Hand-over note after the visit to a builder of packaging machines

They need a flange-mounted brushless servo motor with a resolver to turn the indexing axes of their machines directly. They expect to take 2,000 a year.

**Rating.** 2.1 kW at 3000 rpm: 6.7 N m continuous and 26 N m for up to 3 s, in a 25 °C hall without a fan. Their drives run on 230 V AC and give 38 A at most. They read a single-speed resolver (7 V, 5 kHz) and a winding thermistor. No holding brake.

**Shaft load.** A belt pulls with 700 N at the middle of the shaft extension, with 250 N along the shaft either way. Bearings should last 20,000 h at 3000 rpm.

**What it must fit**
- NEMA 143TC face: 114.3 mm pilot, 3 mm high; four 3/8-16 threads on 149.2 mm.
- Older machines bolt through four 11.1 mm holes on 177.8 mm.
- Shaft 22.225 mm, 54 mm long, with a 3/16 inch key and an M8 thread in its end.
- Existing cables have MIL-DTL-5015 shell 20 plugs, layouts 20-15 for power and 20-7 for feedback.

**Room.** At most 265 mm behind the mounting face and 165 mm square, or 190 mm across the connectors without plugs. One fitter lifts it into place, so 15 kg at most.

**Surroundings.** Washdown spray: IP65, except at the shaft opening, which their machine shields.

**Service.** A fitter must be able to change the resolver or a connector, and set the resolver's zero, without disturbing the bearings.

**Cost.** They will switch if our works cost stays under 450 euros.

# The design

**What the rating asks of the air gap**

2100 W at 314 rad/s is 6.7 N m. The peak is about four times that, so magnets and iron are sized by the peak and the copper by the continuous load.

I choose a stator bore of 69.5 mm and a stack 50 mm long. The bore's surface is π × 69.5 × 50 = 10,900 mm². At a radius of 34.75 mm, 6.7 N m is 193 N, or 18 kPa of shear. The peak asks 69 kPa.

Two other proportions lose. A 50 mm bore at the same shear needs a stack of 97 mm, which makes the body 283 mm long against the 265 allowed. A 90 mm bore, with the stator scaled to match, is 162 mm outside and leaves 1.5 mm a side for a frame. A small fast motor with a gear would add backlash to an indexing axis.

**Winding and magnets**

Six poles in eighteen slots give one slot per pole and phase. Each phase has three coils of 44 turns, in two 0.9 mm wires. I estimate 0.8 N m per ampere and 147 V between lines at 3000 rpm, which leaves margin below 230 V. Rated current is then 6.7/0.8 = 8.4 A, about 8.7 A with iron and friction losses, or 8.7/1.272 = 6.8 A/mm². At peak, 26/0.8 is 33 A; as the iron saturates I count on about 38 A, all that the drive has.

The end turns lie in three tiers, one a phase, and stand 36 mm out of the stack. Flat barriers separate the tiers, and folded angles guard the places where one phase passes another's riser. Liners, wedges and barriers are die-cut aramid laminate of class 180. PET film costs less but is good for about 130 °C, and I estimate 145 °C in the winding at 6.7 N m. A peak of 3 s at 38 A, or 30 A/mm², heats the copper by a further 30² × 2.6e-5 × 3/0.00345 = 20 °C.

Twelve samarium-cobalt arcs, 4 mm thick, sit in two rows on the shaft's own core. The rows are turned 10° apart, half a slot pitch, against cogging. At 3000 rpm a 23 g magnet pulls outward with 0.023 × 0.0315 × 314² = 71 N, little for the epoxy. A 0.4 mm stainless band backs it up. The rotor is 68 mm across, leaving 0.75 mm of air.

**Three bodies in a row**

The body is a front bell, a finned frame round the stator and a rear housing, clamped by four M6 × 90 bolts. Joining frame and housing in one casting would save a joint. But the phase leads would then have to be threaded through the bearing wall while the hot casting goes over the stator.

The frame has the same section from end to end, so it is sawn from a 6063 extrusion. Its die costs far less than another casting mould, which serves the cost aim. The fins run lengthwise, and 5 mm of wall remains under their slots.

The stack is 0.2 mm larger than the frame's bore. At 150 °C the bore grows by 125 × 23e-6 × 130 = 0.37 mm, so the frame drops on. Running hot, I estimate 3 MPa left at the fit. With a friction of 0.12 that holds 3 × 19,600 × 0.12 × 0.0625 = 440 N m. A dog-point screw rides in a keyway through the stack and clocks it. Shrinking swells the frame, so its registers are finished afterwards from the stator's bore.

Bell and housing are A356 gravity die castings. Aluminium keeps the motor liftable, and at 2,000 a year a steel mould pays through less machining than sand castings need. They carry 2° of draft and 2 mm of stock on machined faces. The cover's field is only about 2.5 mm thick, so it is pressure die cast in A380.

**Belt pull and the bearings**

The bearing centres lie 13.5 and 161 mm behind the mounting face, and the belt pulls 27 mm in front of it. The front bearing therefore takes 700 × 188/147.5 = 892 N and the rear one 192 N. Along the shaft, 250 N adds to 110 N from the preload spring.

The front bearing's equivalent load is about 1.2 kN. A 6305, rated 20.6 kN, lasts (20.6/1.2)³ × 10⁶/(60 × 3000) = 28,000 h. A 6205 would give about 10,000 h, so it is out.

The 6305 is held both ways by shoulders and circlips. The 6204 at the rear slides, so the shaft can grow with heat. A wave spring, 3.8 mm free and pressed to 2.2 mm, gives 1.6 × 68 = 109 N. Both bearings sit in steel rings, because aluminium seats would open as they warm. The rings are shrunk in and bored in place.

The shaft is C45. At the bearing, bending is 32 × 28,350/(π × 25³) = 18 MPa. The 17 mm circle left under the keyseat, with its M8 thread, sees 28 MPa of shear at peak torque. Tripled for notches, these are 54 and 84 MPa; C45 bears about 150 MPa in fatigue, so the shaft holds.

**A face for two bolt patterns**

The square must hold the 177.8 mm circle, and at 146 mm it leaves 4.6 mm outside each hole. Pockets in the corners give room for bolts behind 11 mm ears. The inner threads break out into these pockets, so they are full only through the ear's 11 mm.

**Resolver and wiring behind the bearing**

A wall 10 mm thick carries the rear bearing and separates the end turns from a wiring room. The frameless size 21 resolver sits there. Its stator turns in a retainer and is fixed by three clamps; a nut holds its rotor. Cover off, all of this can be reached with the bearings undisturbed.

The power connector's pins carry 23 A each, so two linked pins serve each phase: 46 A against 38. Its seventh pin is the earth. The feedback connector's eight pins take three resolver pairs and the thermistor. The stator's leads pass the wall in grommets, make a service loop and are held by clips. They are soldered straight to the connectors, which saves plugs inside.

**Keeping spray out**

Each frame register carries an O-ring, squeezed 0.35 of its 1.5 mm. A sponge gasket seals the cover along the wiring room's edge, inside all screws and bolt wells. Each connector has a flange gasket.

**Putting it together**

1. The 100 laminations, 200,000 a year, come from a progressive die. They are welded, lined, wound and varnished, and the frame is shrunk on.
2. Magnets and band go on the shaft, which is balanced and gets its rear bearing.
3. The rotor is pressed into the front bearing in the bell. A guide brings the stator over it, against the pull of the magnets.
4. The housing follows, with the leads drawn through, then the four bolts.
5. Spring, retainer and resolver go in from behind. The resolver is set to zero, the leads are soldered and the cover is closed.

**Check against the brief**

- 6.7 N m continuous: to be tested. I estimate 145 °C in the winding, and 145 + 20 = 165 °C after a peak, against the laminate's 180 °C; a heat run at 6.7 N m has to confirm the 145 °C. The lacing cord is only of class F, 155 °C, and a peak from full heat takes it 10 °C over for a short while, so it must change to a class H cord before release. The run must include such peaks and a look at the lacing afterwards.
- 26 N m for 3 s: to be tested; the estimated current leaves no margin at the drive. Saturation has to be calculated before release; if it asks for more than 38 A, the stack must grow.
- 230 V, 3000 rpm: to be tested under load; the estimated 147 V leaves 83 V for the winding's own drop, whose inductive part is still to be worked out.
- Bearing life: met for rolling fatigue, 28,000 h against 20,000 at the front, the harder worked; the life of the grease is to be worked out from the bearing's temperature in the heat run, and tested.
- Face, shaft and plugs: met in size, with a pilot of 114.3 × 3 mm, circles of 149.2 and 177.8 mm, a shaft of 22.225 × 54 mm and layouts 20-15 and 20-7. The 3/8-16 threads have only 11 mm of aluminium, and the tightening torque this bears must be calculated. The buyer has yet to say whether the existing power cables feed both pins of each phase.
- Holding brake: none, as asked.
- Drive's inputs: met for the resolver. The thermistor is a 100 kΩ NTC, and the drives are still to be checked for that type.
- Length behind the face: met, 236 mm against 265.
- Section: met, 146 mm wide and 148 mm high over the nameplate rivets, against 165; 169 mm across the connectors, against 190.
- Mass: met, 13 kg against 15.
- IP65: to be tested. The shaft has only the bearing's own seal, so the machine's shield is essential.
- Service: met, though changing the resolver or a connector means soldering; whether their fitters can do that is to be asked.
- Cost: not costed; 450 euros at 2,000 a year has to be checked with quotes before release. The extruded frame and soldered leads serve it; the laminate gives back what PET film would have saved.

design.py (build123d, millimetres) builds the pieces and their assembly, and ends with product, the parts list, where each made piece names the folder of its shop programs. Its other words: bodies: what moves as one, the first standing still; joins: how the copies of a body hold; joints: a tree, each at 0 in the pose drawn; flexible: thin and springy; cables: drawn only; order: each copy with the way it comes from, and how far; show: about six seconds of the product at work; stands: false if it is held, hung or bolted down; mounted: what a wall, door or bench holds; in_place: wound, tied or threaded where it sits; carries: the load of its use; yearly: how many are made in a year; spec: the ratings, loads, sizes and flows of such a product; drives: what moves each axis; tools: tool points with their payload. Part 1 of 2:

FILE: design.py
"""Brushless servo motor, 2.1 kW at 3000 rpm: six poles, eighteen slots, frameless resolver, NEMA C face."""

import math

from build123d import *


# The motor's own frame: Z runs along the shaft from the flange face to the cover, Y is up, X points to the near side.
# A station is a distance along that Z. Angles count from X toward Y.

# Body
SIDE = 146
HALF = SIDE / 2
CORNER = 10.5
BELL_LENGTH = 68
FRAME_LENGTH = 55
HOUSING_LENGTH = 106
FRAME_AT = BELL_LENGTH
HOUSING_AT = FRAME_AT + FRAME_LENGTH
HOUSING_END = HOUSING_AT + HOUSING_LENGTH
DRAFT = 2  # gravity die casting
SLOPE = math.tan(math.radians(DRAFT))
STOCK = 2  # on the machined faces of the castings
LEAD_IN = 0.5
FINISH_STOCK = 0.3  # a side, on the fits that are cut after shrinking

# Registers, O-rings, tie bolts and dowels between bell, frame and housing
REGISTER_D = 133
REGISTER_PLAY = 0.1  # H8/f7
REGISTER_LENGTH = 7
REGISTER_DEPTH = 7.5
REGISTER_MOUTH = (0.6, 1.6)  # 20 degree lead-in for the O-ring
CAVITY_D = 129
O_RING = (130, 1.5)
O_GROOVE_D, O_GROOVE_WIDTH, O_GROOVE_AT = 130.7, 2.1, 2.5  # squeezed 23%, 13 to 30 over the tolerances
TIE_RADIUS, TIE_LENGTH, TIE_HOLE, TIE_SEAT_D = 81, 90, 6.6, 11
TIE_SEAT = 25.5  # behind the housing's front face
FRONT_DOWEL_XY, REAR_DOWEL_XY = (-66, 53.5), (-66, -53.5)
DOWEL_D, DOWEL_LENGTH, DOWEL_SUNK = 3, 10, 6
DOWEL_SOCKET_D, DOWEL_SOCKET_DEPTH = 3.3, 5.5

# Front bell
FLANGE_CORNER = 3
EAR = 11
RIM = 10
POCKET_FLOOR = 73.5  # from the axis, on the diagonals
RELIEF_FLOOR, RELIEF_WIDTH = 72.3, 11
BOLT_CIRCLE, BOLT_HOLE = 177.8, 11.1
C_FACE_CIRCLE = 149.2  # NEMA 143TC: four 3/8-16 UNC on 5.875 inch
C_FACE_THREAD, C_FACE_PITCH, C_FACE_DRILL, C_FACE_DEPTH = 9.525, 25.4 / 16, 8, 16
PILOT_D, PILOT_HEIGHT = 114.3, 3  # NEMA 143TC pilot
BELL_WALL = 16
BELL_HUB_D, BELL_HUB_END, BELL_LIP_D = 88, 30, 66
LABEL_SIZE, LABEL_ROUND, LABEL_AT, LABEL_FILM = (34, 12), 2, 25.5, 0.2

# Finned frame
FIN_PLACES = (0, 6, 12.5, 19.5, 28.5, 39)  # each side of a flat's middle
FIN, FIN_TIP = 2.5, 1
FIN_FIELD = 49  # the last slot ends here
FIN_ROOT_RADIUS = 67.5
PAD_PITCH, PAD_HOLE_D, PAD_HOLE_DEPTH = 14.5, 8, 7
STACK_SHOULDER_D = 123
SET_SCREW_LENGTH, DOG_D, DOG_LENGTH = 12, 4, 3

# Stator
STATOR_D, STATOR_BORE = 125, 69.5
# The frame goes on at 150 C. With the frame at 112 C and the stack at 120 C, 0.08 of the interference is left, which holds over 400 N m;
# cold, the frame's wall bears 92 MPa. It swells by 0.17, so its registers are finished with the stator in.
STATOR_SHRINK = 0.2
SHEET, SHEETS = 0.5, 100
STACK = SHEET * SHEETS
STACK_INSET = (FRAME_LENGTH - STACK) / 2
STACK_AT = FRAME_AT + STACK_INSET
STACK_END = STACK_AT + STACK
SLOTS, POLES = 18, 6
SLOT_PITCH = 360 / SLOTS
COIL_SPAN = 360 / POLES
FIRST_SLOT = 230
TOOTH, SLOT_MOUTH = 6, 2.5
SLOT_TOP, SLOT_BOTTOM, PUNCH_ROUND = 36.2, 52, 0.3
SLOT_CENTRE = (SLOT_BOTTOM + TOOTH / 2) / (1 + math.sin(math.radians(SLOT_PITCH / 2)))  # of its round bottom
SLOT_ROUND = SLOT_BOTTOM - SLOT_CENTRE
KEY_NOTCH, KEY_NOTCH_FLOOR = DOG_D + 0.1, 60.5  # a keyway through the whole stack: the set screw's dog rides in it and clocks the hot frame
WELD_NOTCH_D, WELD_PITCH, FIRST_WELD = 3, 120, 30
INSULATION = "aramid laminate"  # class 180
FILM = 0.25  # liners and barriers
LINER_PROUD, LINER_LEG = 3, 9.6  # the legs run up under the tooth tips
WEDGE_THICK, WEDGE_LEG = 0.35, 2.5  # a U inside the liner, which it laps by 5
WEDGE_CENTRE = (SLOT_TOP - TOOTH / 2 - FILM) / (1 - math.sin(math.radians(SLOT_PITCH / 2)))  # of its round crown
WEDGE_ROUND = WEDGE_CENTRE - SLOT_TOP
TURNS, WIRE_D = 44, 0.9  # a coil, of two wires in hand: 42% of a slot is copper
TIER_START, TIER, BUNDLE_ROUND = 8, 9, 2.5  # the end turns lie in three tiers, one a phase
RISER, RISER_HALF, RISER_START = (37.5, 47), 8, 3.5  # out of its slot, a bundle is pressed inward and spreads to 16 degrees
OUTER_BAND, INNER_BAND = (48, 59), (RISER[0], 49.5)  # 2.5 clear of the frame, 3.5 of the rear hub
JUMPER_D = 2
PHASE_SHIFT = 2 * SLOT_PITCH  # 120 electrical degrees
BARRIER_RADII, BARRIER_HEAD, BARRIER_TAIL, BARRIER_TONGUE = (36, 60), 9, 28.5, 33  # it lies between two tiers, its tongue under the lacing
CROSSING_WIDTH, CROSSING_DROP, CROSSING_REACH, CROSSING_FOLD = 14.5, TIER + 3, 10, 0.5  # an angle between a riser and the end turn that passes it
TIER_GAP = 2 * FILM  # the two kinds of barrier lap
LACING, INNER_LACING_AT = (1.6, 0.5), 32
LEAD_RADIUS = 54
THERMISTOR_SIZE = (3.5, 10, 3)  # in its two sleeves
SPLICE_SIZE, SPLICE_ANGLE = (7, 16, 6.5), 274  # in its cap; the six wires of the three phases, 3.8 mm2, lie in one barrel

# Rotor
SHAFT_D, SHAFT_OUT = 22.225, 54  # NEMA 143TC: 7/8 inch shaft with a 3/16 inch key
KEY, KEY_LENGTH, KEY_FROM_END = 4.76, 35, 5
KEYSEAT_WIDTH, KEYSEAT_FLOOR = KEY - 0.02, 8.5  # the key is pressed in; the floor counts from the axis
END_THREAD_DEPTH = 19
CENTRE_DEPTH, END_CENTRE_DEPTH = 4.5, 8.3  # 60 degree centres, to their points
JOURNAL_FIT = 0.01  # k5
FRONT_SHOULDER_D, REAR_SHOULDER_D, TAIL_D = 32, 26, 19.8
SHOULDER_ROUND = 2
CORE_D, CORE_LIP_D, CORE_LIP = 59, 62, 1.5
MAGNET_THICK, MAGNET_ARC, MAGNET_ROWS, MAGNET_SKEW = 4, 50, 2, SLOT_PITCH / 2
MAGNET_LENGTH = STACK / MAGNET_ROWS
MAGNET_PLAY, MAGNET_LEAD_IN = 0.2, 0.8  # the band slides on over the chamfered ends
ROTOR_D, BAND_WALL = 68, 0.4
NUT_THREAD, NUT_PITCH, NUT_RELIEF_D, NUT_RELIEF, NUT_THREAD_LENGTH = 15, 1, 13.5, 2, 10
NUT_D, NUT_HEIGHT = 24, 8.6

# Bearings (bore, outside, width, the inner ring's outside, ball) and the steel rings, shrunk into the castings, that seat them
FRONT_BEARING, FRONT_BEARING_AT = (25, 62, 17, 36.6, 11.5), 5  # 6305
REAR_BEARING, REAR_BEARING_AT = (20, 47, 14, 28.6, 7.9), 154  # 6204
RING_SHRINK = 0.1  # 0.04 of it is left at 105 C, and a circlip or collar holds each ring as well
SEAT_PLAY = 0.02  # H7; a ring goes in rough, and is bored to this size in its casting
FRONT_SEAT_D, FRONT_SEAT_LENGTH, FRONT_SEAT_SHOULDER_D = 72, 25, 55
REAR_SEAT_D, REAR_SEAT_LENGTH, REAR_SEAT_AT = 54, 23, 152
SEAT_COLLAR, SEAT_RELIEF = (58, 2.8), (53.5, 3)  # of the rear ring, whose collar is shut in under the retainer
BORE_CLIP = (65, 2, 2.15)  # DIN 472: groove diameter, thickness, groove width
SEAT_CLIP = (75, 2.5, 2.65)  # DIN 472, behind the front ring
SHAFT_CLIP = (23.9, 1.2, 1.3)  # DIN 471
WAVE_SPRING, WAVES, SPRING_PRESS = (39.8, 46.6, 0.46), 4, 0.15
SPRING_GAP = 2.2  # 110 N; 70 to 145 N over the tolerances of the lengths

# Rear housing; places along it count from its front face
WALL_AT, WALL = 39, 10
HUB_D, COLLAR_SEAT_D, COLLAR_SEAT_DEPTH = 68, 58.5, 3
HUB_AT = REAR_SEAT_AT - HOUSING_AT
RECESS_AT = HUB_AT + REAR_SEAT_LENGTH + COLLAR_SEAT_DEPTH
BOSS_D, RECESS_D, RECESS_DEPTH = 85, 78.4, 2
ROOM, ROOM_ROUND = 118, 36  # the wiring room; the gasket seals along its edge, inside all screws and wells
WELL_D = 12  # cored down to the tie bolts' heads
GROMMET_RADIUS, POWER_ANGLE, SIGNAL_ANGLE = 53, 230, 130
GROMMET_D, GROMMET_BORE, GROMMET_COLLAR, GROMMET_BARB = 12, 8, (16, 2), (14, 2.5)
RIB_X, RIB_Y, RIB_D, RIB_TOP = -15, 54, 9, 85  # two ribs carry the clips for the leads
EARTH_RADIUS, EARTH_ANGLE, EARTH_PAD_D, EARTH_PAD = 52.5, 315, 12, 4
LUG_SHEET, LUG_REACH, LOCK_WASHER = 0.8, 16, (9, 4.3, 0.5)
PLATE_SIZE, PLATE_ROUND, PLATE_AT, PLATE_SHEET = (79, 85), 3, 57, 0.5
RIVET_PITCH, RIVET_D, RIVET_LENGTH, RIVET_HOLE_DEPTH, PLATE_HOLE = 77, 2.5, 5, 5.5, 2.8

# Retainer and size 21 resolver
RETAINER_AT = HOUSING_AT + RECESS_AT
RETAINER_D, RETAINER_THICK, RETAINER_BORE = 78, 12, 38
RETAINER_SPIGOT = RETAINER_AT - (REAR_BEARING_AT + REAR_BEARING[2] + SPRING_GAP)
RETAINER_SCREW_RADIUS, RETAINER_SCREW_ANGLE, RETAINER_SCREW_SEAT, RETAINER_SCREW_LENGTH = 33.5, 90, 7, 16
RESOLVER_D, RESOLVER_LENGTH, RESOLVER_BORE, RESOLVER_GAP_D = 52.4, 26, 17, 33
RESOLVER_PILOT, RESOLVER_COLLAR = 8, (56, 3)
RESOLVER_AT = RETAINER_AT + RETAINER_THICK - RESOLVER_PILOT
RESOLVER_END = RESOLVER_AT + RESOLVER_LENGTH
SLIP_FIT, SPIGOT_PLAY = 0.05, 0.03
CLAMP_RADIUS, CLAMP_ANGLE = 31.5, 30
CLAMP_D, CLAMP_LIP, CLAMP_HEEL = 10, 3, 2.5
CLAMP_HEIGHT = RESOLVER_COLLAR[1] + CLAMP_LIP

# Receptacles, MIL-DTL-5015 shell 20, on the far flat
SOCKET_AT, SOCKET_Y = 77, 23
SOCKET_FLANGE, SOCKET_FLANGE_THICK, SOCKET_HOLE_PITCH, SOCKET_HOLE = 38.1, 3.2, 29.4, 3.2
BARREL_D, BARREL_LENGTH = 31.75, 19  # threaded 1-1/4-18 UNEF for the cable's plug, which is left out; drawn plain
SOCKET_OPENING, OPENING_DEPTH, SOCKET_BACK, CUP_LENGTH, PIN_CIRCLE = 28.5, 20, 10, 7, 15
POWER_PIN_D, SIGNAL_PIN_D, CUP_WALL = 2.4, 1.6, 0.6  # contact sizes 12 and 16
SOCKET_GASKET_FREE, SOCKET_GASKET = 1, 0.8

# Leads
POWER_LEAD_D, SIGNAL_LEAD_D, STAR_LEAD_D, PIN_LINK_D = 2.6, 1.2, 1.6, 1.6
POWER_BUNDLE_D, SIGNAL_BUNDLE_D = 6.6, 4.6
CLIP_WIDTH, CLIP_STRIP, CLIP_REACH, CLIP_TAIL = 9.5, 1, 9, 3.5

# Rear cover
GASKET_FREE, GASKET = 1.5, 1  # sponge, squeezed by a third
STOP_D, GASKET_HOLE = 8, 7.7  # the cover is screwed down solid on six rings as high as the gap, and the gasket grips them
COVER_AT = HOUSING_END + GASKET
COVER_THICK, COVER_TRIM, COVER_DRAFT = 6, 1, 10
COVER_RIM, FIELD_DEPTH, FIELD_DRAFT = 6.5, 2, 15
COVER_SCREW_EDGE, COVER_SCREW_SPREAD, COVER_SCREW_LENGTH, COVER_HOLE = 66.5, 46, 12, 5.5
SCALLOP_EDGE, SCALLOP_D, SCALLOP_RING_D, SCALLOP_SEAT = 69, 18, 30, 2.5
SPOT_FACE_D, SPOT_FACE = 10, 0.3  # bare metal under each washer, which earths the cover
COVER_SEAT = SCALLOP_SEAT - SPOT_FACE
COVER_WASHER, WASHER_SPLIT = (9.2, 5.1, 1.2), 0.6  # DIN 127 B, pressed flat
PANEL_SIZE, PANEL_Y, PANEL_DEPTH, PANEL_DRAFT = (98, 62), 14, 0.1, 70
COVER_HOLLOW, CORNER_HOLLOW_D = 1.5, 13

M3_HOLE = 3.4
DRILL_POINT = math.tan(math.radians(20)) / 2  # of a 140 degree drill, by its diameter

# Tapped holes: thread, pitch, tap drill, thread depth, drilled depth
M3_HOUSING = (3, 0.5, 2.5, 7.5, 8.5)
M3_CLAMP = (3, 0.5, 2.5, 8, 9.5)
M4_RETAINER = (4, 0.7, 3.3, 10.5, 12)
M4_EARTH = (4, 0.7, 3.3, 9, 10.5)
M5_COVER = (5, 0.8, 4.2, 10.5, 13)
M6_TIE = (6, 1, 5, 12.5, 12)
M6_SET = (6, 1, 5, 13, 11.5)
M8_SHAFT = (8, 1.25, 6.8, END_THREAD_DEPTH, 24)
C_FACE = (C_FACE_THREAD, C_FACE_PITCH, C_FACE_DRILL, C_FACE_DEPTH, 21)

ON_BASE = (Align.CENTER, Align.CENTER, Align.MIN)
UNDER_TOP = (Align.CENTER, Align.CENTER, Align.MAX)


def polar(radius, angle):
    return radius * math.cos(math.radians(angle)), radius * math.sin(math.radians(angle))


def around(radius, count, start):
    return [polar(radius, start + k * 360 / count) for k in range(count)]


def cover_places(edge):
    """Two places on top, two below, one midway on each side, each with the way to its edge."""
    rows = [((x, way * edge), way * 90) for way in (1, -1) for x in (-COVER_SCREW_SPREAD, COVER_SCREW_SPREAD)]
    return [*rows, ((edge, 0), 0), ((-edge, 0), 180)]


TIE_PLACES = around(TIE_RADIUS, 4, 45)
COVER_SCREW_PLACES = [xy for xy, _ in cover_places(COVER_SCREW_EDGE)]
RETAINER_SCREW_PLACES = around(RETAINER_SCREW_RADIUS, 3, RETAINER_SCREW_ANGLE)
CLAMP_PLACES = around(CLAMP_RADIUS, 3, CLAMP_ANGLE)
GROMMET_PLACES = [polar(GROMMET_RADIUS, angle) for angle in (POWER_ANGLE, SIGNAL_ANGLE)]
RIB_PLACES = [(RIB_X, -RIB_Y), (RIB_X, RIB_Y)]
EARTH_XY = polar(EARTH_RADIUS, EARTH_ANGLE)
SOCKET_HOLES = [(u * SOCKET_HOLE_PITCH / 2, v * SOCKET_HOLE_PITCH / 2) for u, v in ((1, 1), (-1, 1), (-1, -1), (1, -1))]
SOCKET_PLANES = [Plane((-HALF, y, SOCKET_AT), x_dir=(0, 0, 1), z_dir=(-1, 0, 0)) for y in (-SOCKET_Y, SOCKET_Y)]
RIVET_OFFSETS = (-RIVET_PITCH / 2, RIVET_PITCH / 2)


def top_flat(z):
    """The upper flat of the body at z, its normal outward."""
    return Plane((0, HALF, z), x_dir=(1, 0, 0), z_dir=(0, 1, 0))


def half_section(*points):
    """The (radius, z) outline of a round feature."""
    with BuildSketch(Plane.XZ) as section:
        Polygon(*points, align=None)
    return section.sketch


def rounded_section(points, corners, radius):
    """The same, with the listed corners rounded."""
    with BuildSketch(Plane.XZ) as section:
        Polygon(*points, align=None)
        fillet([v for v in section.vertices() if any(math.dist((v.X, v.Y), points[k]) < 1e-6 for k in corners)], radius)
    return section.sketch


def octagon(side, corner, z=0):
    with BuildSketch(Plane.XY.offset(z)) as outline:
        Rectangle(side, side)
        chamfer(outline.vertices(), corner)
    return outline.sketch


def inset_corner(inset):
    """The corner chamfer of the body's outline, drawn in by inset."""
    return CORNER - inset * (2 - math.sqrt(2))


def sector(inner, outer, start, end):
    with BuildSketch() as shape:
        with BuildLine():
            inside = CenterArc((0, 0), inner, start, end - start)
            outside = CenterArc((0, 0), outer, start, end - start)
            Line(inside @ 0, outside @ 0)
            Line(inside @ 1, outside @ 1)
        make_face()
    return shape.sketch


def tapped(hole):
    """What a drill and a tap take out, down from z = 0."""
    thread, _, drill, thread_depth, drill_depth = hole
    with BuildPart() as tool:
        revolve(half_section((0, 0), (thread / 2, 0), (thread / 2, -thread_depth), (drill / 2, -thread_depth), (drill / 2, -drill_depth), (0, -drill_depth - drill * DRILL_POINT)), Axis.Z)
    return tool.part


def groove(diameter, start, end, beyond):
    return half_section((diameter / 2, start), (beyond / 2, start), (beyond / 2, end), (diameter / 2, end))


def register_bore(face, way):
    """The seat for one of the frame's registers, from the face at z inward."""
    r, (flare, run) = REGISTER_D / 2, REGISTER_MOUTH
    floor = face + way * REGISTER_DEPTH
    return half_section((0, face), (r + flare, face), (r, face + way * run), (r, floor), (0, floor))


# ---------------------------------------------------------------- housings


def front_bell_casting():
    back, front = BELL_LENGTH + STOCK, -PILOT_HEIGHT - STOCK
    hub_end, waist = BELL_HUB_END + STOCK, BELL_LENGTH / 2
    with BuildPart() as casting:
        extrude(octagon(SIDE, FLANGE_CORNER, -STOCK), waist + STOCK)
        extrude(octagon(SIDE, CORNER, waist), back - waist)
        with BuildSketch(Plane.XY.offset(-STOCK)):
            Circle(PILOT_D / 2 + STOCK)
        extrude(amount=-PILOT_HEIGHT, taper=2 * DRAFT)
        fillet(casting.edges().filter_by(GeomType.CIRCLE).sort_by(Axis.Z)[-1], 1.5)

        # Corner pockets for the mounting bolts, drafted for slides on the diagonals
        ear, rim, reach = EAR + STOCK, BELL_LENGTH - RIM, SIDE / 4
        pocket = [(POCKET_FLOOR, ear), (POCKET_FLOOR + reach, ear - reach * SLOPE), (POCKET_FLOOR + reach, rim + reach * SLOPE), (POCKET_FLOOR, rim)]
        for angle in range(45, 360, 90):
            extrude(Rot(Z=angle) * rounded_section(pocket, [0, 3], 1.5), HALF, both=True, mode=Mode.SUBTRACT)

        # Room for the front end turns, with the bearing hub on its floor
        room, hub, seat, lip = CAVITY_D / 2, BELL_HUB_D / 2, FRONT_SEAT_D / 2 - STOCK, BELL_LIP_D / 2 - STOCK
        core = [(0, back), (room, back), (room - (back - BELL_WALL) * SLOPE, BELL_WALL), (hub + (hub_end - BELL_WALL) * SLOPE, BELL_WALL), (hub, hub_end),
                (seat, hub_end), (seat - BELL_HUB_END * SLOPE, STOCK), (lip, STOCK), (lip - (STOCK - front) * SLOPE, front), (0, front)]
        revolve(rounded_section(core, [2, 3], 4), Axis.Z, mode=Mode.SUBTRACT)
    return casting.part


def make_front_bell():
    pilot, lip, seat = PILOT_D / 2, BELL_LIP_D / 2, FRONT_SEAT_D / 2
    with BuildPart() as bell:
        add(front_bell_casting())

        # Flange face and pilot
        clear = -PILOT_HEIGHT - 2 * STOCK
        revolve(half_section((0, clear), (SIDE, clear), (SIDE, 0), (pilot, 0), (pilot, LEAD_IN - PILOT_HEIGHT), (pilot - LEAD_IN, -PILOT_HEIGHT), (0, -PILOT_HEIGHT)), Axis.Z, mode=Mode.SUBTRACT)

        # Rear face, register, and the bore for the seat ring with its circlip groove
        split(bisect_by=Plane.XY.offset(BELL_LENGTH), keep=Keep.BOTTOM)
        revolve(register_bore(BELL_LENGTH, -1), Axis.Z, mode=Mode.SUBTRACT)
        hub_end, hub = BELL_HUB_END, BELL_HUB_D / 2 + STOCK
        revolve(half_section((0, clear), (lip, clear), (lip, 0), (seat, 0), (seat, hub_end - LEAD_IN), (seat + LEAD_IN, hub_end), (hub, hub_end), (hub, hub_end + 2 * STOCK), (0, hub_end + 2 * STOCK)), Axis.Z, mode=Mode.SUBTRACT)
        revolve(groove(0, FRONT_SEAT_LENGTH, FRONT_SEAT_LENGTH + SEAT_CLIP[2], SEAT_CLIP[0]), Axis.Z, mode=Mode.SUBTRACT)

        # The back of each ear is milled flat, which leaves a relief in the pocket's floor
        with Locations((0, 0, EAR)), PolarLocations(RELIEF_FLOOR, 4, 45):
            Box(HALF, SIDE, RELIEF_WIDTH, align=(Align.MIN, Align.CENTER, Align.MIN), mode=Mode.SUBTRACT)

        with Locations(Plane.YX):
            with PolarLocations(BOLT_CIRCLE / 2, 4, 45):
                Hole(BOLT_HOLE / 2, EAR + 1)
            with PolarLocations(C_FACE_CIRCLE / 2, 4, 45):
                add(tapped(C_FACE), mode=Mode.SUBTRACT)
        with Locations((0, 0, BELL_LENGTH)):
            with Locations(*TIE_PLACES):
                Hole(M6_TIE[0] / 2, RIM + 1)  # tapped through for the tie bolts
            with Locations(FRONT_DOWEL_XY):
                Hole(DOWEL_SOCKET_D / 2, DOWEL_SOCKET_DEPTH)
    return bell.part


def frame_section(bore):
    """The extruded section: twelve slots a flat, but on top the middle two are filled to make a pad."""
    starts = [place + FIN / 2 for place in FIN_PLACES]
    ends = [place - FIN / 2 for place in FIN_PLACES[1:]] + [FIN_FIELD]
    with BuildSketch() as section:
        add(octagon(SIDE, CORNER))
        for angle in range(0, 360, 90):
            for start, end in list(zip(starts, ends))[angle == 90:]:
                width, middle = end - start, (start + end) / 2
                root = math.sqrt((FIN_ROOT_RADIUS + width / 2) ** 2 - middle**2)
                with Locations(Rot(Z=angle)), Locations((root + HALF / 2, middle), (root + HALF / 2, -middle)):
                    SlotCenterToCenter(HALF, width, mode=Mode.SUBTRACT)
        tips = [v for v in section.vertices() if max(abs(v.X), abs(v.Y)) > HALF - 0.01 and min(abs(v.X), abs(v.Y)) < FIN_FIELD + 0.01]
        fillet(tips, FIN_TIP)
        Circle(bore / 2, mode=Mode.SUBTRACT)
    return section.sketch


def make_finned_frame():
    register, groove = (REGISTER_D - REGISTER_PLAY) / 2, O_GROOVE_D / 2
    with BuildPart() as frame:
        extrude(frame_section(STACK_SHOULDER_D), FRAME_LENGTH, dir=(0, 0, 1))

        # A register with an O-ring groove at each end
        for face, way in ((0, -1), (FRAME_LENGTH, 1)):
            steps = [(STACK_SHOULDER_D / 2, 0), (register, 0), (register, O_GROOVE_AT), (groove, O_GROOVE_AT), (groove, O_GROOVE_AT + O_GROOVE_WIDTH),
                     (register, O_GROOVE_AT + O_GROOVE_WIDTH), (register, REGISTER_LENGTH - LEAD_IN), (register - LEAD_IN, REGISTER_LENGTH), (STACK_SHOULDER_D / 2, REGISTER_LENGTH)]
            revolve(half_section(*[(r, face + way * z) for r, z in steps]), Axis.Z)

        # The stator's bore ends in a shoulder
        bore, mouth = STATOR_D / 2, FRAME_LENGTH + REGISTER_LENGTH
        revolve(half_section((0, STACK_INSET), (bore, STACK_INSET), (bore, mouth - LEAD_IN), (bore + LEAD_IN, mouth), (0, mouth)), Axis.Z, mode=Mode.SUBTRACT)

        with Locations(*TIE_PLACES):
            Hole(TIE_HOLE / 2)
        with Locations((*FRONT_DOWEL_XY, 0), (*REAR_DOWEL_XY, FRAME_LENGTH)):
            Hole(DOWEL_D / 2, DOWEL_SUNK)
        with Locations(top_flat(FRAME_LENGTH / 2)):
            Hole(M6_SET[0] / 2, HALF - KEY_NOTCH_FLOOR)  # tapped for the set screw that keys the stator
            with Locations((0, PAD_PITCH), (0, -PAD_PITCH)):
                Hole(PAD_HOLE_D / 2, PAD_HOLE_DEPTH)
    return frame.part


def rear_housing_casting():
    back, floor = HOUSING_LENGTH + STOCK, WALL_AT + WALL
    hub_end, boss_top, well_floor = HUB_AT - STOCK, RECESS_AT + RECESS_DEPTH, TIE_SEAT + 1
    with BuildPart() as wiring_core:
        with BuildSketch(Plane.XY.offset(back)):
            RectangleRounded(ROOM, ROOM, ROOM_ROUND)
        extrude(amount=floor - back, taper=DRAFT)
        fillet(wiring_core.edges().group_by(Axis.Z)[0], 3)
        well = [(0, well_floor), (WELL_D / 2, well_floor), (WELL_D / 2 + (back - well_floor) * SLOPE, back), (0, back)]
        with Locations(*TIE_PLACES):
            add(Solid.revolve(rounded_section(well, [1], 1).face(), 360, Axis.Z))

    with BuildPart() as casting:
        extrude(octagon(SIDE, CORNER, -STOCK), back + STOCK)
        add(wiring_core.part, mode=Mode.SUBTRACT)

        # Boss for the retainer, and the earth pad
        foot = BOSS_D / 2 + (boss_top - floor) * SLOPE
        revolve(half_section((0, floor), (foot, floor), (BOSS_D / 2, boss_top), (0, boss_top)), Axis.Z)
        fillet([e for e in casting.edges().filter_by(GeomType.CIRCLE) if abs(e.radius - foot) < 1e-3], 2)
        with BuildSketch(Plane.XY.offset(floor)), Locations(EARTH_XY):
            Circle(EARTH_PAD_D / 2)
        extrude(amount=EARTH_PAD + 1, taper=2 * DRAFT)
        fillet([e for e in casting.edges().filter_by(GeomType.CIRCLE) if abs(e.radius - EARTH_PAD_D / 2) < 1e-3 and abs(e.center().Z - floor) < 1e-3], 1.5)

        # Ribs for the clips
        with BuildSketch(Plane.XY.offset(RIB_TOP)), Locations(*[(x, y + math.copysign(RIB_D / 2, y)) for x, y in RIB_PLACES]):
            SlotCenterToCenter(RIB_D, RIB_D, rotation=90)
        extrude(amount=floor - 1 - RIB_TOP, taper=-DRAFT)
        fillet(casting.edges(Select.NEW), 1.5)

        # Room for the rear end turns, with the bearing hub on its floor
        room, hub, seat = CAVITY_D / 2, HUB_D / 2, REAR_SEAT_D / 2 - STOCK
        core = [(0, -STOCK), (room, -STOCK), (room - (WALL_AT + STOCK) * SLOPE, WALL_AT), (hub + (WALL_AT - hub_end) * SLOPE, WALL_AT), (hub, hub_end),
                (seat, hub_end), (seat - (boss_top - hub_end) * SLOPE, boss_top), (0, boss_top)]
        revolve(rounded_section(core, [2, 3], 3), Axis.Z, mode=Mode.SUBTRACT)
    return casting.part


def make_rear_housing():
    seat, collar, hub, shoulder = REAR_SEAT_D / 2, COLLAR_SEAT_D / 2, HUB_D / 2 + STOCK, HUB_AT + REAR_SEAT_LENGTH
    with BuildPart() as housing:
        add(rear_housing_casting())
        split(bisect_by=Plane.XY, keep=Keep.TOP)
        split(bisect_by=Plane.XY.offset(HOUSING_LENGTH), keep=Keep.BOTTOM)

        # Register, the bore for the seat ring and the recess for the retainer
        revolve(register_bore(0, 1), Axis.Z, mode=Mode.SUBTRACT)
        ahead, behind = HUB_AT - 2 * STOCK, RECESS_AT + 2 * RECESS_DEPTH
        revolve(half_section((0, ahead), (hub, ahead), (hub, HUB_AT), (seat + LEAD_IN, HUB_AT), (seat, HUB_AT + LEAD_IN), (seat, shoulder), (collar, shoulder),
                             (collar, RECESS_AT), (RECESS_D / 2, RECESS_AT), (RECESS_D / 2, behind), (0, behind)), Axis.Z, mode=Mode.SUBTRACT)
        with Locations((0, 0, RECESS_AT)), Locations(*RETAINER_SCREW_PLACES):
            add(tapped(M4_RETAINER), mode=Mode.SUBTRACT)

        with Locations((0, 0, TIE_SEAT)), Locations(*TIE_PLACES):
            Hole(TIE_HOLE / 2, TIE_SEAT + 1)
            Cylinder(TIE_SEAT_D / 2, STOCK, align=ON_BASE, mode=Mode.SUBTRACT)
        with Locations(REAR_DOWEL_XY):
            Hole(DOWEL_SOCKET_D / 2, DOWEL_SOCKET_DEPTH)

        # Ways for the leads through the bearing wall, and the bare earth point
        with Locations((0, 0, WALL_AT + WALL)):
            with Locations(*GROMMET_PLACES):
                Hole(GROMMET_D / 2, WALL + 3)
            with Locations((*EARTH_XY, EARTH_PAD)):
                Cylinder(EARTH_PAD_D / 2 + 1, STOCK, align=ON_BASE, mode=Mode.SUBTRACT)
                add(tapped(M4_EARTH), mode=Mode.SUBTRACT)

        with Locations((0, 0, RIB_TOP)), Locations(*RIB_PLACES):
            add(tapped(M3_HOUSING), mode=Mode.SUBTRACT)
        with Locations((0, 0, HOUSING_LENGTH)), Locations(*COVER_SCREW_PLACES):
            add(tapped(M5_COVER), mode=Mode.SUBTRACT)
        with Locations(*SOCKET_PLANES):
            Hole(SOCKET_OPENING / 2, OPENING_DEPTH)
            with Locations(*SOCKET_HOLES):
                add(tapped(M3_HOUSING), mode=Mode.SUBTRACT)
        with Locations(*[top_flat(PLATE_AT + offset) for offset in RIVET_OFFSETS]):
            Hole(RIVET_D / 2, RIVET_HOLE_DEPTH)
    return housing.part


def scalloped(inset, diameter, z):
    """The cover's outline drawn in by inset, going round the six screw seats."""
    with BuildSketch(Plane.XY.offset(z)) as outline:
        add(octagon(SIDE - 2 * inset, inset_corner(inset) + 2))
        with Locations(*[xy for xy, _ in cover_places(SCALLOP_EDGE)]):
            Circle(diameter / 2, mode=Mode.SUBTRACT)
        fillet(outline.vertices(), 2)
    return outline.sketch


def rear_cover_casting():
    with BuildPart() as cover:
        extrude(octagon(SIDE, CORNER), COVER_TRIM)
        extrude(octagon(SIDE, CORNER, COVER_TRIM), COVER_THICK - COVER_TRIM, taper=COVER_DRAFT)

        # Sunken field inside the raised rim, and the hollows behind it
        extrude(scalloped(COVER_RIM, SCALLOP_RING_D, COVER_THICK), -FIELD_DEPTH, taper=FIELD_DRAFT, mode=Mode.SUBTRACT)
        fillet(cover.faces().filter_by(Plane.XY).sort_by(Axis.Z)[1].edges(), 0.8)
        fillet(cover.faces().sort_by(Axis.Z)[-1].edges(), 0.6)
        with BuildSketch(Plane.XY.offset(COVER_THICK - FIELD_DEPTH)), Locations((0, PANEL_Y)):
            RectangleRounded(*PANEL_SIZE, 2)
        extrude(amount=-PANEL_DEPTH, taper=PANEL_DRAFT, mode=Mode.SUBTRACT)
        with BuildSketch():
            RectangleRounded(ROOM, ROOM, ROOM_ROUND)
            with Locations(*TIE_PLACES):
                Circle(CORNER_HOLLOW_D / 2)
        extrude(amount=COVER_HOLLOW, taper=FIELD_DRAFT, mode=Mode.SUBTRACT)

        # Stop rings
        with BuildSketch(), Locations(*COVER_SCREW_PLACES):
            Circle(STOP_D / 2)
        extrude(amount=-GASKET, taper=DRAFT)

        # Scalloped screw seats, open to the edge
        for xy, angle in cover_places(SCALLOP_EDGE + SCALLOP_D / 2):
            with BuildSketch(Plane.XY.offset(COVER_THICK)), Locations(xy):
                SlotCenterToCenter(SCALLOP_D, SCALLOP_D, rotation=angle)
            scallop = extrude(amount=SCALLOP_SEAT - COVER_THICK, taper=COVER_DRAFT, mode=Mode.PRIVATE)
            add(scallop.fillet(0.8, scallop.edges().group_by(Axis.Z)[0]), mode=Mode.SUBTRACT)
        with Locations(*COVER_SCREW_PLACES):
            Hole(COVER_HOLE / 2)
    return cover.part


def make_rear_cover():
    with BuildPart() as cover:
        add(rear_cover_casting())
        with Locations((0, 0, COVER_SEAT)), Locations(*COVER_SCREW_PLACES):
            Cylinder(SPOT_FACE_D / 2, COVER_THICK, align=ON_BASE, mode=Mode.SUBTRACT)
    return cover.part


def make_cover_gasket():
    with BuildPart() as gasket:
        with BuildSketch() as outline:
            add(octagon(SIDE - 0.4, CORNER))
            fillet(outline.vertices(), 1)
            RectangleRounded(ROOM, ROOM, ROOM_ROUND, mode=Mode.SUBTRACT)
            with Locations(*COVER_SCREW_PLACES):
                Circle(GASKET_HOLE / 2, mode=Mode.SUBTRACT)
        extrude(amount=GASKET_FREE)
    return gasket.part


def make_nameplate():
    with BuildPart() as plate:
        with BuildSketch():
            RectangleRounded(*PLATE_SIZE, PLATE_ROUND)
            with Locations(*[(0, offset) for offset in RIVET_OFFSETS]):
                Circle(PLATE_HOLE / 2, mode=Mode.SUBTRACT)
        extrude(amount=PLATE_SHEET)
    return plate.part


def make_label():
    with BuildPart() as label:
        with BuildSketch():
            RectangleRounded(*LABEL_SIZE, LABEL_ROUND)
        extrude(amount=LABEL_FILM)
    return label.part


# ---------------------------------------------------------------- stator


def slot_half_width(x):
    """The teeth have parallel flanks, so a slot widens outward."""
    half_pitch = math.radians(SLOT_PITCH / 2)
    return x * math.tan(half_pitch) - TOOTH / 2 / math.cos(half_pitch)


def slot_corners(top, bottom):
    return [(top, -slot_half_width(top)), (bottom, -slot_half_width(bottom)), (bottom, slot_half_width(bottom)), (top, slot_half_width(top))]


def slot_shape():
    """A pear-shaped slot along X."""
    dx, dy = polar(SLOT_ROUND, 90 + SLOT_PITCH / 2)
    with BuildSketch() as slot:
        with BuildLine():
            flanks = Polyline((SLOT_CENTRE + dx, -dy), (SLOT_TOP, -slot_half_width(SLOT_TOP)), (SLOT_TOP, slot_half_width(SLOT_TOP)), (SLOT_CENTRE + dx, dy))
            ThreePointArc(flanks @ 1, (SLOT_BOTTOM, 0), flanks @ 0)
        make_face()
        fillet(slot.vertices().group_by(Axis.X)[0], PUNCH_ROUND)
    return slot.sketch


def make_lamination():
    with BuildPart() as lamination:
        with BuildSketch():
            Circle((STATOR_D + STATOR_SHRINK) / 2)
            Circle(STATOR_BORE / 2, mode=Mode.SUBTRACT)
            with PolarLocations(0, SLOTS, FIRST_SLOT):
                add(slot_shape(), mode=Mode.SUBTRACT)
            with PolarLocations(SLOT_TOP, SLOTS, FIRST_SLOT):
                Rectangle(TOOTH, SLOT_MOUTH, mode=Mode.SUBTRACT)
            with Locations((0, KEY_NOTCH_FLOOR)):
                Rectangle(KEY_NOTCH, KEY_NOTCH, align=(Align.CENTER, Align.MIN), mode=Mode.SUBTRACT)
            with PolarLocations(STATOR_D / 2, 360 // WELD_PITCH, FIRST_WELD):
                Circle(WELD_NOTCH_D / 2, mode=Mode.SUBTRACT)
        extrude(amount=SHEET)
    return lamination.part


def folded_film(radius, thick, leg, way):
    """A U about the origin whose legs lie along the slot's flanks: way is 1 if its round is toward the slot's bottom, -1 toward the mouth."""
    lean = SLOT_PITCH / 2
    middle, half = (0 if way > 0 else 180), 90 + way * lean
    with BuildSketch() as film:
        add(sector(radius - thick, radius, middle - half, middle + half))
        for side in (1, -1):
            with Locations(polar(radius - thick / 2, side * (90 + lean))):
                Rectangle(leg, thick, rotation=side * lean, align=(Align.MAX if way > 0 else Align.MIN, Align.CENTER))
    return film.sketch


def make_slot_liner():
    """Its origin is the centre of the slot's round bottom."""
    with BuildPart() as liner:
        extrude(folded_film(SLOT_ROUND, FILM, LINER_LEG, 1), STACK + 2 * LINER_PROUD, dir=(0, 0, 1))
    return liner.part


def make_slot_wedge():
    """It closes the liner; its origin is the centre of its crown."""
    with BuildPart() as wedge:
        extrude(folded_film(WEDGE_ROUND, WEDGE_THICK, WEDGE_LEG, -1), STACK + 2 * LINER_PROUD, dir=(0, 0, 1))
    return wedge.part


def bundle_in_slot():
    """What liner and wedge leave for the wire."""
    lean, inside = SLOT_PITCH / 2, WEDGE_ROUND - WEDGE_THICK
    dx, dy = polar(inside, 90 + lean)
    bx, by = polar(SLOT_ROUND - FILM, 90 + lean)
    leg, flank = polar(WEDGE_LEG, lean), polar(WEDGE_LEG + 1, lean)
    crown_end = (WEDGE_CENTRE + dx, dy)
    on_liner = Vector(WEDGE_CENTRE, 0) + Vector(polar(WEDGE_ROUND, 90 + lean)) + Vector(flank)
    with BuildSketch() as bundle:
        with BuildLine():
            side = Polyline(crown_end, Vector(crown_end) + Vector(leg), on_liner, (SLOT_CENTRE + bx, by))
            mirror(side, Plane.XZ)
            ThreePointArc(crown_end, (SLOT_TOP + WEDGE_THICK, 0), (crown_end[0], -dy))
            ThreePointArc((SLOT_CENTRE + bx, by), (SLOT_BOTTOM - FILM, 0), (SLOT_CENTRE + bx, -by))
        make_face()
    return bundle.sketch


def tier_foot(tier):
    return TIER_START + tier * (TIER + TIER_GAP)


def make_phase_winding(tier):
    """Three coils in series; the wires of a bundle are drawn as one solid"""
    inner, outer = INNER_BAND if tier == 2 else OUTER_BAND
    foot, coils, proud = tier_foot(tier), POLES // 2, RISER_START + 1
    with BuildPart() as head:
        with BuildSketch(Plane.XY.offset(STACK + foot)) as end_turn:
            add(sector(RISER[0], outer, -RISER_HALF, COIL_SPAN + RISER_HALF))
            if inner > RISER[0]:  # it goes round the risers of the tiers above
                add(sector(RISER[0] - 1, inner, RISER_HALF, COIL_SPAN - RISER_HALF), mode=Mode.SUBTRACT)
            fillet(end_turn.vertices(), BUNDLE_ROUND)
        extrude(amount=TIER, dir=(0, 0, 1))
        fillet(head.edges().group_by(Axis.Z)[-1], BUNDLE_ROUND - 0.5)
        with BuildSketch(Plane.XY.offset(STACK + RISER_START)) as risers:
            for side in (0, COIL_SPAN):
                add(sector(*RISER, side - RISER_HALF, side + RISER_HALF))
            fillet(risers.vertices(), BUNDLE_ROUND)
        extrude(amount=foot - RISER_START, dir=(0, 0, 1))
        mirror(about=Plane.XY.offset(STACK / 2))

    with BuildPart() as winding:
        with BuildSketch(Plane.XY.offset(-proud)), PolarLocations(0, POLES):
            add(bundle_in_slot())
        extrude(amount=STACK + 2 * proud, dir=(0, 0, 1))
        with PolarLocations(0, coils):
            add(head.part)

        # The wire runs on from coil to coil at the rear
        for k in range(coils - 1):
            with BuildSketch(Plane.XZ.rotated((0, 0, (2 * k + 1) * COIL_SPAN))), Locations((outer - JUMPER_D, STACK + foot + TIER / 2)):
                Circle(JUMPER_D / 2)
            revolve(axis=Axis.Z, revolution_arc=COIL_SPAN)
    return winding.part


def make_phase_barrier():
    inner, outer = BARRIER_RADII
    with BuildPart() as barrier:
        with BuildSketch() as outline:
            add(sector(inner, outer, -BARRIER_HEAD, BARRIER_HEAD))
            add(sector(OUTER_BAND[0], outer, -BARRIER_TAIL, -BARRIER_HEAD))
            add(sector(*OUTER_BAND, -BARRIER_TONGUE, -BARRIER_TAIL))
            fillet(outline.vertices(), 0.45)
        extrude(amount=FILM, dir=(0, 0, 1))
    return barrier.part


def make_crossing_barrier():
    """One leg hangs against the riser, at x = 0; the other lies on the end turn, at z = 0."""
    centre = (FILM + CROSSING_FOLD, -CROSSING_FOLD)
    with BuildPart() as barrier:
        with BuildSketch(Plane.XZ):
            with Locations(centre):
                add(sector(CROSSING_FOLD, CROSSING_FOLD + FILM, 90, 180))
            with Locations((0, centre[1])):
                Rectangle(FILM, CROSSING_DROP + centre[1], align=(Align.MIN, Align.MAX))
            with Locations((centre[0], 0)):
                Rectangle(CROSSING_REACH - centre[0], FILM, align=(Align.MIN, Align.MIN))
        extrude(amount=CROSSING_WIDTH / 2, both=True)
    return barrier.part


def make_lacing(band, height):
    """Its origin lies in the middle of what it ties."""
    width, thick = LACING
    across = band[1] - band[0]
    with BuildPart() as lacing:
        with BuildSketch(Plane.XZ):
            RectangleRounded(across + 2 * thick, height + 2 * thick, thick)
            Rectangle(across, height, mode=Mode.SUBTRACT)
        extrude(amount=width / 2, both=True)
    return lacing.part


def make_thermistor():
    with BuildPart() as thermistor:
        Box(*THERMISTOR_SIZE, align=ON_BASE)
        fillet(thermistor.edges().filter_by(Axis.Y), 1)
    return thermistor.part


def make_star_splice():
    with BuildPart() as splice:
        Box(*SPLICE_SIZE, align=ON_BASE)
        fillet(splice.edges().filter_by(Axis.Y), 2.5)
    return splice.part


# ---------------------------------------------------------------- rotor and bearings

FRONT_JOURNAL, REAR_JOURNAL = FRONT_BEARING[0] + JOURNAL_FIT, REAR_BEARING[0] + JOURNAL_FIT
FRONT_BEARING_END, REAR_BEARING_END = FRONT_BEARING_AT + FRONT_BEARING[2], REAR_BEARING_AT + REAR_BEARING[2]
MAGNET_SEAT = (STACK_AT, STACK_END + MAGNET_PLAY)
CORE_AT, CORE_END = MAGNET_SEAT[0] - CORE_LIP, MAGNET_SEAT[1] + CORE_LIP
RELIEF_AT = RESOLVER_END - 1
SHAFT_END = RELIEF_AT + NUT_RELIEF + NUT_THREAD_LENGTH
RESOLVER_SEAT = RESOLVER_BORE - 0.02
KEY_AT = -SHAFT_OUT + KEY_FROM_END + KEY_LENGTH / 2
KEY_PLANE = Plane((0, KEYSEAT_FLOOR, KEY_AT), x_dir=(0, 0, 1), z_dir=(0, 1, 0))

# The shaft's outline as (diameter, station), from the drive end to the core, and from the tail to the core
SHAFT_FRONT = [(SHAFT_D - 2, -SHAFT_OUT), (SHAFT_D, 1 - SHAFT_OUT), (SHAFT_D, 0), (FRONT_JOURNAL - 2 * LEAD_IN, 0), (FRONT_JOURNAL, LEAD_IN),
               (FRONT_JOURNAL, FRONT_BEARING_END), (FRONT_SHOULDER_D, FRONT_BEARING_END), (FRONT_SHOULDER_D, CORE_AT), (CORE_LIP_D, CORE_AT)]
SHAFT_REAR = [(NUT_THREAD - 1.4, SHAFT_END), (NUT_THREAD, SHAFT_END - 0.7), (NUT_THREAD, RELIEF_AT), (RESOLVER_SEAT, RELIEF_AT - LEAD_IN),
              (RESOLVER_SEAT, RESOLVER_AT), (TAIL_D, RESOLVER_AT), (TAIL_D, REAR_BEARING_END + 1), (REAR_JOURNAL, REAR_BEARING_END),
              (REAR_JOURNAL, REAR_BEARING_AT), (REAR_SHOULDER_D, REAR_BEARING_AT), (REAR_SHOULDER_D, CORE_END), (CORE_LIP_D, CORE_END)]


def make_shaft():
    outline = [(0, -SHAFT_OUT), *[(d / 2, z) for d, z in SHAFT_FRONT + SHAFT_REAR[::-1]], (0, SHAFT_END)]
    roots = [outline.index(corner) for corner in ((FRONT_SHOULDER_D / 2, CORE_AT), (REAR_SHOULDER_D / 2, CORE_END))]
    with BuildPart() as shaft:
        revolve(rounded_section(outline, roots, SHOULDER_ROUND), Axis.Z)
        revolve(groove(CORE_D, *MAGNET_SEAT, ROTOR_D), Axis.Z, mode=Mode.SUBTRACT)
        revolve(groove(SHAFT_CLIP[0], FRONT_BEARING_AT - SHAFT_CLIP[2], FRONT_BEARING_AT, FRONT_SHOULDER_D), Axis.Z, mode=Mode.SUBTRACT)
        revolve(groove(NUT_RELIEF_D, RELIEF_AT, RELIEF_AT + NUT_RELIEF, TAIL_D), Axis.Z, mode=Mode.SUBTRACT)
        with BuildSketch(KEY_PLANE):
            SlotOverall(KEY_LENGTH, KEYSEAT_WIDTH)
        extrude(amount=KEY, mode=Mode.SUBTRACT)
        with Locations(Plane.YX.offset(SHAFT_OUT)):
            add(tapped(M8_SHAFT), mode=Mode.SUBTRACT)
        for face, depth in ((-SHAFT_OUT, END_CENTRE_DEPTH), (SHAFT_END, -CENTRE_DEPTH)):
            revolve(half_section((0, face), (abs(depth) * math.tan(math.radians(30)), face), (0, face + depth)), Axis.Z, mode=Mode.SUBTRACT)
    return shaft.part


def make_key():
    with BuildPart() as key:
        with BuildSketch():
            SlotOverall(KEY_LENGTH, KEY)
        extrude(amount=KEY)
        chamfer(key.faces().filter_by(Plane.XY).edges(), 0.3)
    return key.part


def make_magnet():
    with BuildPart() as magnet:
        extrude(sector(CORE_D / 2, CORE_D / 2 + MAGNET_THICK, -MAGNET_ARC / 2, MAGNET_ARC / 2), MAGNET_LENGTH, dir=(0, 0, 1))
        chamfer(magnet.edges().filter_by(GeomType.CIRCLE).group_by(SortBy.RADIUS)[-1], MAGNET_LEAD_IN)
        chamfer(magnet.edges().filter_by(Axis.Z).group_by(SortBy.LENGTH)[-1], 0.3)
    return magnet.part


def tube(outside, inside, length):
    with BuildPart() as ring:
        with BuildSketch():
            Circle(outside / 2)
            Circle(inside / 2, mode=Mode.SUBTRACT)
        extrude(amount=length)
    return ring.part


def make_magnet_band():
    return tube(ROTOR_D, ROTOR_D - 2 * BAND_WALL, STACK)

def make_inner_ring(bearing):
    bore, outside, width, land, ball = bearing
    with BuildPart() as ring:
        add(tube(land, bore, width))
        chamfer(ring.edges().filter_by(GeomType.CIRCLE).group_by(SortBy.RADIUS)[0], 0.6)
        with Locations((0, 0, width / 2)):
            Torus((bore + outside) / 4, ball / 2 + 0.02, mode=Mode.SUBTRACT)
    return ring.part


def make_outer_ring(bearing):
    """With the balls, cage and seals, which lie a little below the ring's faces."""
    bore, outside, width, land, ball = bearing
    with BuildPart() as ring:
        add(tube(outside, land + 0.2, width))
        chamfer(ring.edges().filter_by(GeomType.CIRCLE).group_by(SortBy.RADIUS)[-1], 0.6)
        with Locations((0, 0, 0), (0, 0, width)):
            Hole((outside - (land - bore) + 1) / 2, 0.5)
        with Locations((0, 0, width / 2)):
            Torus((bore + outside) / 4, ball / 2)
    return ring.part


def make_front_seat_ring():
    outside, bore, shoulder, end = (FRONT_SEAT_D + RING_SHRINK) / 2, (FRONT_BEARING[1] + SEAT_PLAY) / 2, FRONT_SEAT_SHOULDER_D / 2, FRONT_SEAT_LENGTH
    with BuildPart() as ring:
        revolve(half_section((bore + LEAD_IN, 0), (outside - LEAD_IN, 0), (outside, 1), (outside, end), (shoulder, end),
                             (shoulder, FRONT_BEARING_END), (bore, FRONT_BEARING_END), (bore, LEAD_IN)), Axis.Z)
        revolve(groove(0, FRONT_BEARING_AT - BORE_CLIP[2], FRONT_BEARING_AT, BORE_CLIP[0]), Axis.Z, mode=Mode.SUBTRACT)
    return ring.part


def make_rear_seat_ring():
    outside, bore, shank = (REAR_SEAT_D + RING_SHRINK) / 2, (REAR_BEARING[1] + SEAT_PLAY) / 2, REAR_SEAT_LENGTH
    collar, end = SEAT_COLLAR[0] / 2, shank + SEAT_COLLAR[1]
    with BuildPart() as ring:
        revolve(half_section((bore + 1, 0), (outside - LEAD_IN, 0), (outside, 1), (outside, shank), (collar, shank), (collar, end),
                             (bore + LEAD_IN, end), (bore, end - LEAD_IN), (bore, 1)), Axis.Z)
        revolve(groove(SEAT_RELIEF[0], shank - SEAT_RELIEF[1], shank, SEAT_COLLAR[0]), Axis.Z, mode=Mode.SUBTRACT)
    return ring.part


def make_circlip(size, depth):
    """depth is the ring's width: outward from the groove on a shaft, negative in a bore."""
    seat, thick, _ = size
    inner, outer = sorted((seat / 2, seat / 2 + depth))
    lug = abs(depth) * 0.7
    lug_radius = seat / 2 + math.copysign(lug + 0.7, depth)
    gap = math.degrees((lug + 1) / lug_radius)
    with BuildPart() as clip:
        with BuildSketch():
            add(sector(inner, outer, 90 + gap, 450 - gap))
            with Locations(polar(lug_radius, 90 + gap), polar(lug_radius, 90 - gap)):
                Circle(lug)
                Circle(1, mode=Mode.SUBTRACT)
        extrude(amount=thick, dir=(0, 0, 1))
    return clip.part


def make_wave_spring():
    """Drawn a little into the bearing and the retainer."""
    inside, outside, strip = WAVE_SPRING
    rise = (SPRING_GAP + 2 * SPRING_PRESS - strip) / 2
    with BuildPart() as spring:
        rims = [Edge.make_spline([Vector(*polar(d / 2, a), rise * (1 + math.cos(math.radians(WAVES * a)))) for a in range(0, 360, 9)], periodic=True) for d in (inside, outside)]
        add(Solid.extrude(Face.make_surface_from_curves(*rims), (0, 0, strip)))
    return spring.part


# ---------------------------------------------------------------- feedback and wiring


def make_retainer():
    """Presses the wave spring, and carries the resolver; its spigot is piloted in the bearing's own seat."""
    outside, spigot, bore, seat = RETAINER_D / 2, (REAR_BEARING[1] - SPIGOT_PLAY) / 2, RETAINER_BORE / 2, (RESOLVER_D + SLIP_FIT) / 2
    top, tip, floor = RETAINER_THICK, -RETAINER_SPIGOT, RETAINER_THICK - RESOLVER_PILOT - 0.5
    with BuildPart() as retainer:
        revolve(half_section((bore, tip), (spigot - 0.3, tip), (spigot, tip + 0.3), (spigot, 0), (outside - LEAD_IN, 0), (outside, LEAD_IN), (outside, top),
                             (seat + LEAD_IN, top), (seat, top - LEAD_IN), (seat, floor), (bore, floor)), Axis.Z)
        with Locations((0, 0, top)):
            with Locations(*RETAINER_SCREW_PLACES):
                CounterBoreHole(4.5 / 2, 8 / 2, top - RETAINER_SCREW_SEAT)
            with Locations(*CLAMP_PLACES):
                add(tapped(M3_CLAMP), mode=Mode.SUBTRACT)
    return retainer.part


def make_resolver_clamp():
    """A strap clamp: its toe lies on the resolver's collar, its heel (toward X) on the retainer, and the screw pulls between them."""
    with BuildPart() as clamp:
        Cylinder(CLAMP_D / 2, CLAMP_HEIGHT, align=ON_BASE)
        with Locations((CLAMP_HEEL, 0)):
            Box(CLAMP_D, CLAMP_D, RESOLVER_COLLAR[1], align=(Align.MAX, Align.CENTER, Align.MIN), mode=Mode.SUBTRACT)
        Hole(M3_HOLE / 2)
    return clamp.part


def make_resolver_stator():
    with BuildPart() as stator:
        add(tube(RESOLVER_D, RESOLVER_GAP_D, RESOLVER_LENGTH))
        chamfer(stator.edges().filter_by(GeomType.CIRCLE), LEAD_IN)
        with Locations((0, 0, RESOLVER_PILOT)):
            add(tube(RESOLVER_COLLAR[0], RESOLVER_GAP_D, RESOLVER_COLLAR[1]))
    return stator.part


def make_resolver_rotor():
    with BuildPart() as rotor:
        add(tube(RESOLVER_GAP_D - 0.6, RESOLVER_BORE, RESOLVER_LENGTH))
        chamfer(rotor.edges().filter_by(GeomType.CIRCLE), LEAD_IN)
    return rotor.part


POWER_PINS = [*around(PIN_CIRCLE / 2, 6, 0), (0, 0)]
SIGNAL_PINS = around(PIN_CIRCLE / 2, 8, 22.5)


def socket_flange():
    with BuildSketch() as flange:
        RectangleRounded(SOCKET_FLANGE, SOCKET_FLANGE, 4)
        with Locations(*SOCKET_HOLES):
            Circle(SOCKET_HOLE / 2, mode=Mode.SUBTRACT)
    return flange.sketch


def make_receptacle(pins, pin_d):
    """Box receptacle with a coupling thread, a polarising key, and solder cups behind."""
    mouth, height, insert = 26, SOCKET_FLANGE_THICK + BARREL_LENGTH, 8
    with BuildPart() as receptacle:
        extrude(socket_flange(), SOCKET_FLANGE_THICK)
        Cylinder(BARREL_D / 2, height, align=ON_BASE)
        chamfer(receptacle.edges().group_by(Axis.Z)[-1], 1)
        Cylinder((SOCKET_OPENING - 0.5) / 2, SOCKET_BACK, align=UNDER_TOP)
        with Locations((0, 0, insert)):
            Cylinder(mouth / 2, height, align=ON_BASE, mode=Mode.SUBTRACT)
            with Locations((mouth / 2, 0)):
                Box(3, 2.5, height - insert - 1, align=ON_BASE)
            with Locations(*pins):
                Cylinder(pin_d / 2, height - insert - 3, align=ON_BASE)
        with Locations((0, 0, -SOCKET_BACK)), Locations(*pins):
            Cylinder(pin_d / 2 + CUP_WALL, CUP_LENGTH, align=UNDER_TOP)
    return receptacle.part


def make_receptacle_gasket():
    with BuildPart() as gasket:
        extrude(socket_flange(), SOCKET_GASKET_FREE)
        Hole(SOCKET_OPENING / 2)
    return gasket.part


def make_grommet():
    """Pushed through the bearing wall until its barb springs out in front."""
    bore, neck, (collar, thick), (barb, nose) = GROMMET_BORE / 2, GROMMET_D / 2, GROMMET_COLLAR, GROMMET_BARB
    outline = [(bore, thick), (collar / 2, thick), (collar / 2, 0), (neck, 0), (neck, -WALL), (barb / 2, -WALL), (neck - 0.5, -WALL - nose), (bore, -WALL - nose)]
    with BuildPart() as grommet:
        revolve(rounded_section(outline, [0, 1, 7], 0.8), Axis.Z)
    return grommet.part


def make_lead_clip(bundle_d):
    """A P-clip; its origin is under the screw, and its loop lies toward X."""
    loop = bundle_d / 2 + CLIP_STRIP
    with BuildPart() as clip:
        with BuildSketch(Plane.XZ):
            with Locations((-CLIP_TAIL, 0)):
                Rectangle(CLIP_TAIL + CLIP_REACH - 1, 2 * CLIP_STRIP, align=(Align.MIN, Align.MIN))
            with Locations((CLIP_REACH, loop)):
                Circle(loop)
                Circle(bundle_d / 2, mode=Mode.SUBTRACT)
        extrude(amount=CLIP_WIDTH / 2, both=True)
        Hole(M3_HOLE / 2)
    return clip.part


def make_earth_lug():
    barrel = 4.5
    with BuildPart() as lug:
        with BuildSketch():
            Circle(8 / 2)
            Rectangle(LUG_REACH, 3, align=(Align.MIN, Align.CENTER))
            Circle(4.3 / 2, mode=Mode.SUBTRACT)
        extrude(amount=LUG_SHEET)
        with BuildSketch(Plane.YZ.offset(LUG_REACH)), Locations((0, barrel / 2 + 0.1)):
            Circle(barrel / 2)
        extrude(amount=-LUG_REACH / 2)
    return lug.part


# ---------------------------------------------------------------- standard parts


def hexagon(across_flats, z):
    with BuildSketch(Plane.XY.offset(z)) as shape:
        RegularPolygon(across_flats / 2, 6, major_radius=False)
    return shape.sketch


def shank(d, length):
    return half_section((0, 0), (d / 2, 0), (d / 2, 0.1 * d - length), (0.4 * d, -length), (0, -length))


def domed_head(diameter, height, skirt, crown):
    with BuildSketch(Plane.XZ) as head:
        with BuildLine():
            Polyline((crown / 2, height), (0, height), (0, 0), (diameter / 2, 0), (diameter / 2, skirt))
            RadiusArc((crown / 2, height), (diameter / 2, skirt), diameter * 0.55)
        make_face()
    return head.sketch


def make_cap_screw(d, length):
    head, key = {3: (5.5, 2.5), 4: (7, 3), 6: (10, 5)}[d]
    with BuildPart() as screw:
        Cylinder(head / 2, d, align=ON_BASE)
        chamfer(screw.edges().group_by(Axis.Z)[-1], d / 10)
        revolve(shank(d, length), Axis.Z)
        extrude(hexagon(key, d), -0.55 * d, mode=Mode.SUBTRACT)
    return screw.part


def make_cover_screw():
    with BuildPart() as screw:
        revolve(domed_head(9.5, 2.75, 0.4, 3.8), Axis.Z)
        revolve(shank(5, COVER_SCREW_LENGTH), Axis.Z)
        extrude(hexagon(3, 2.75), -2, mode=Mode.SUBTRACT)
    return screw.part


def make_set_screw():
    with BuildPart() as screw:
        revolve(shank(6, SET_SCREW_LENGTH - DOG_LENGTH), Axis.Z)
        Cylinder(DOG_D / 2, SET_SCREW_LENGTH, align=UNDER_TOP)
        extrude(hexagon(3, 0), -3.5, mode=Mode.SUBTRACT)
    return screw.part


def make_plate_rivet():
    with BuildPart() as rivet:
        revolve(domed_head(4.6, 1.5, 0.2, 0.8), Axis.Z)
        revolve(shank(RIVET_D, RIVET_LENGTH), Axis.Z)
    return rivet.part


def make_resolver_nut():
    """Slotted for a peg socket; the narrow end holds the locking ring."""
    bore, outside, neck, body = NUT_THREAD / 2, NUT_D / 2, 10.5, 5.5
    with BuildPart() as nut:
        revolve(half_section((bore, 0), (outside - LEAD_IN, 0), (outside, LEAD_IN), (outside, body), (neck, body), (neck, NUT_HEIGHT - 1), (neck - 1, NUT_HEIGHT), (bore, NUT_HEIGHT)), Axis.Z)
        with PolarLocations(neck + 0.1, 4):
            Box(2, 4, body, align=(Align.MIN, Align.CENTER, Align.MIN), mode=Mode.SUBTRACT)
    return nut.part


def make_lock_washer():
    return tube(*LOCK_WASHER)


def make_cover_washer():
    with BuildPart() as washer:
        add(tube(*COVER_WASHER))
        Box(COVER_WASHER[0], WASHER_SPLIT, COVER_WASHER[2], align=(Align.MIN, Align.CENTER, Align.MIN), mode=Mode.SUBTRACT)
    return washer.part


def make_dowel():
    with BuildPart() as dowel:
        Cylinder(DOWEL_D / 2, DOWEL_LENGTH, align=ON_BASE)
        chamfer(dowel.edges().filter_by(GeomType.CIRCLE), 0.3)
    return dowel.part
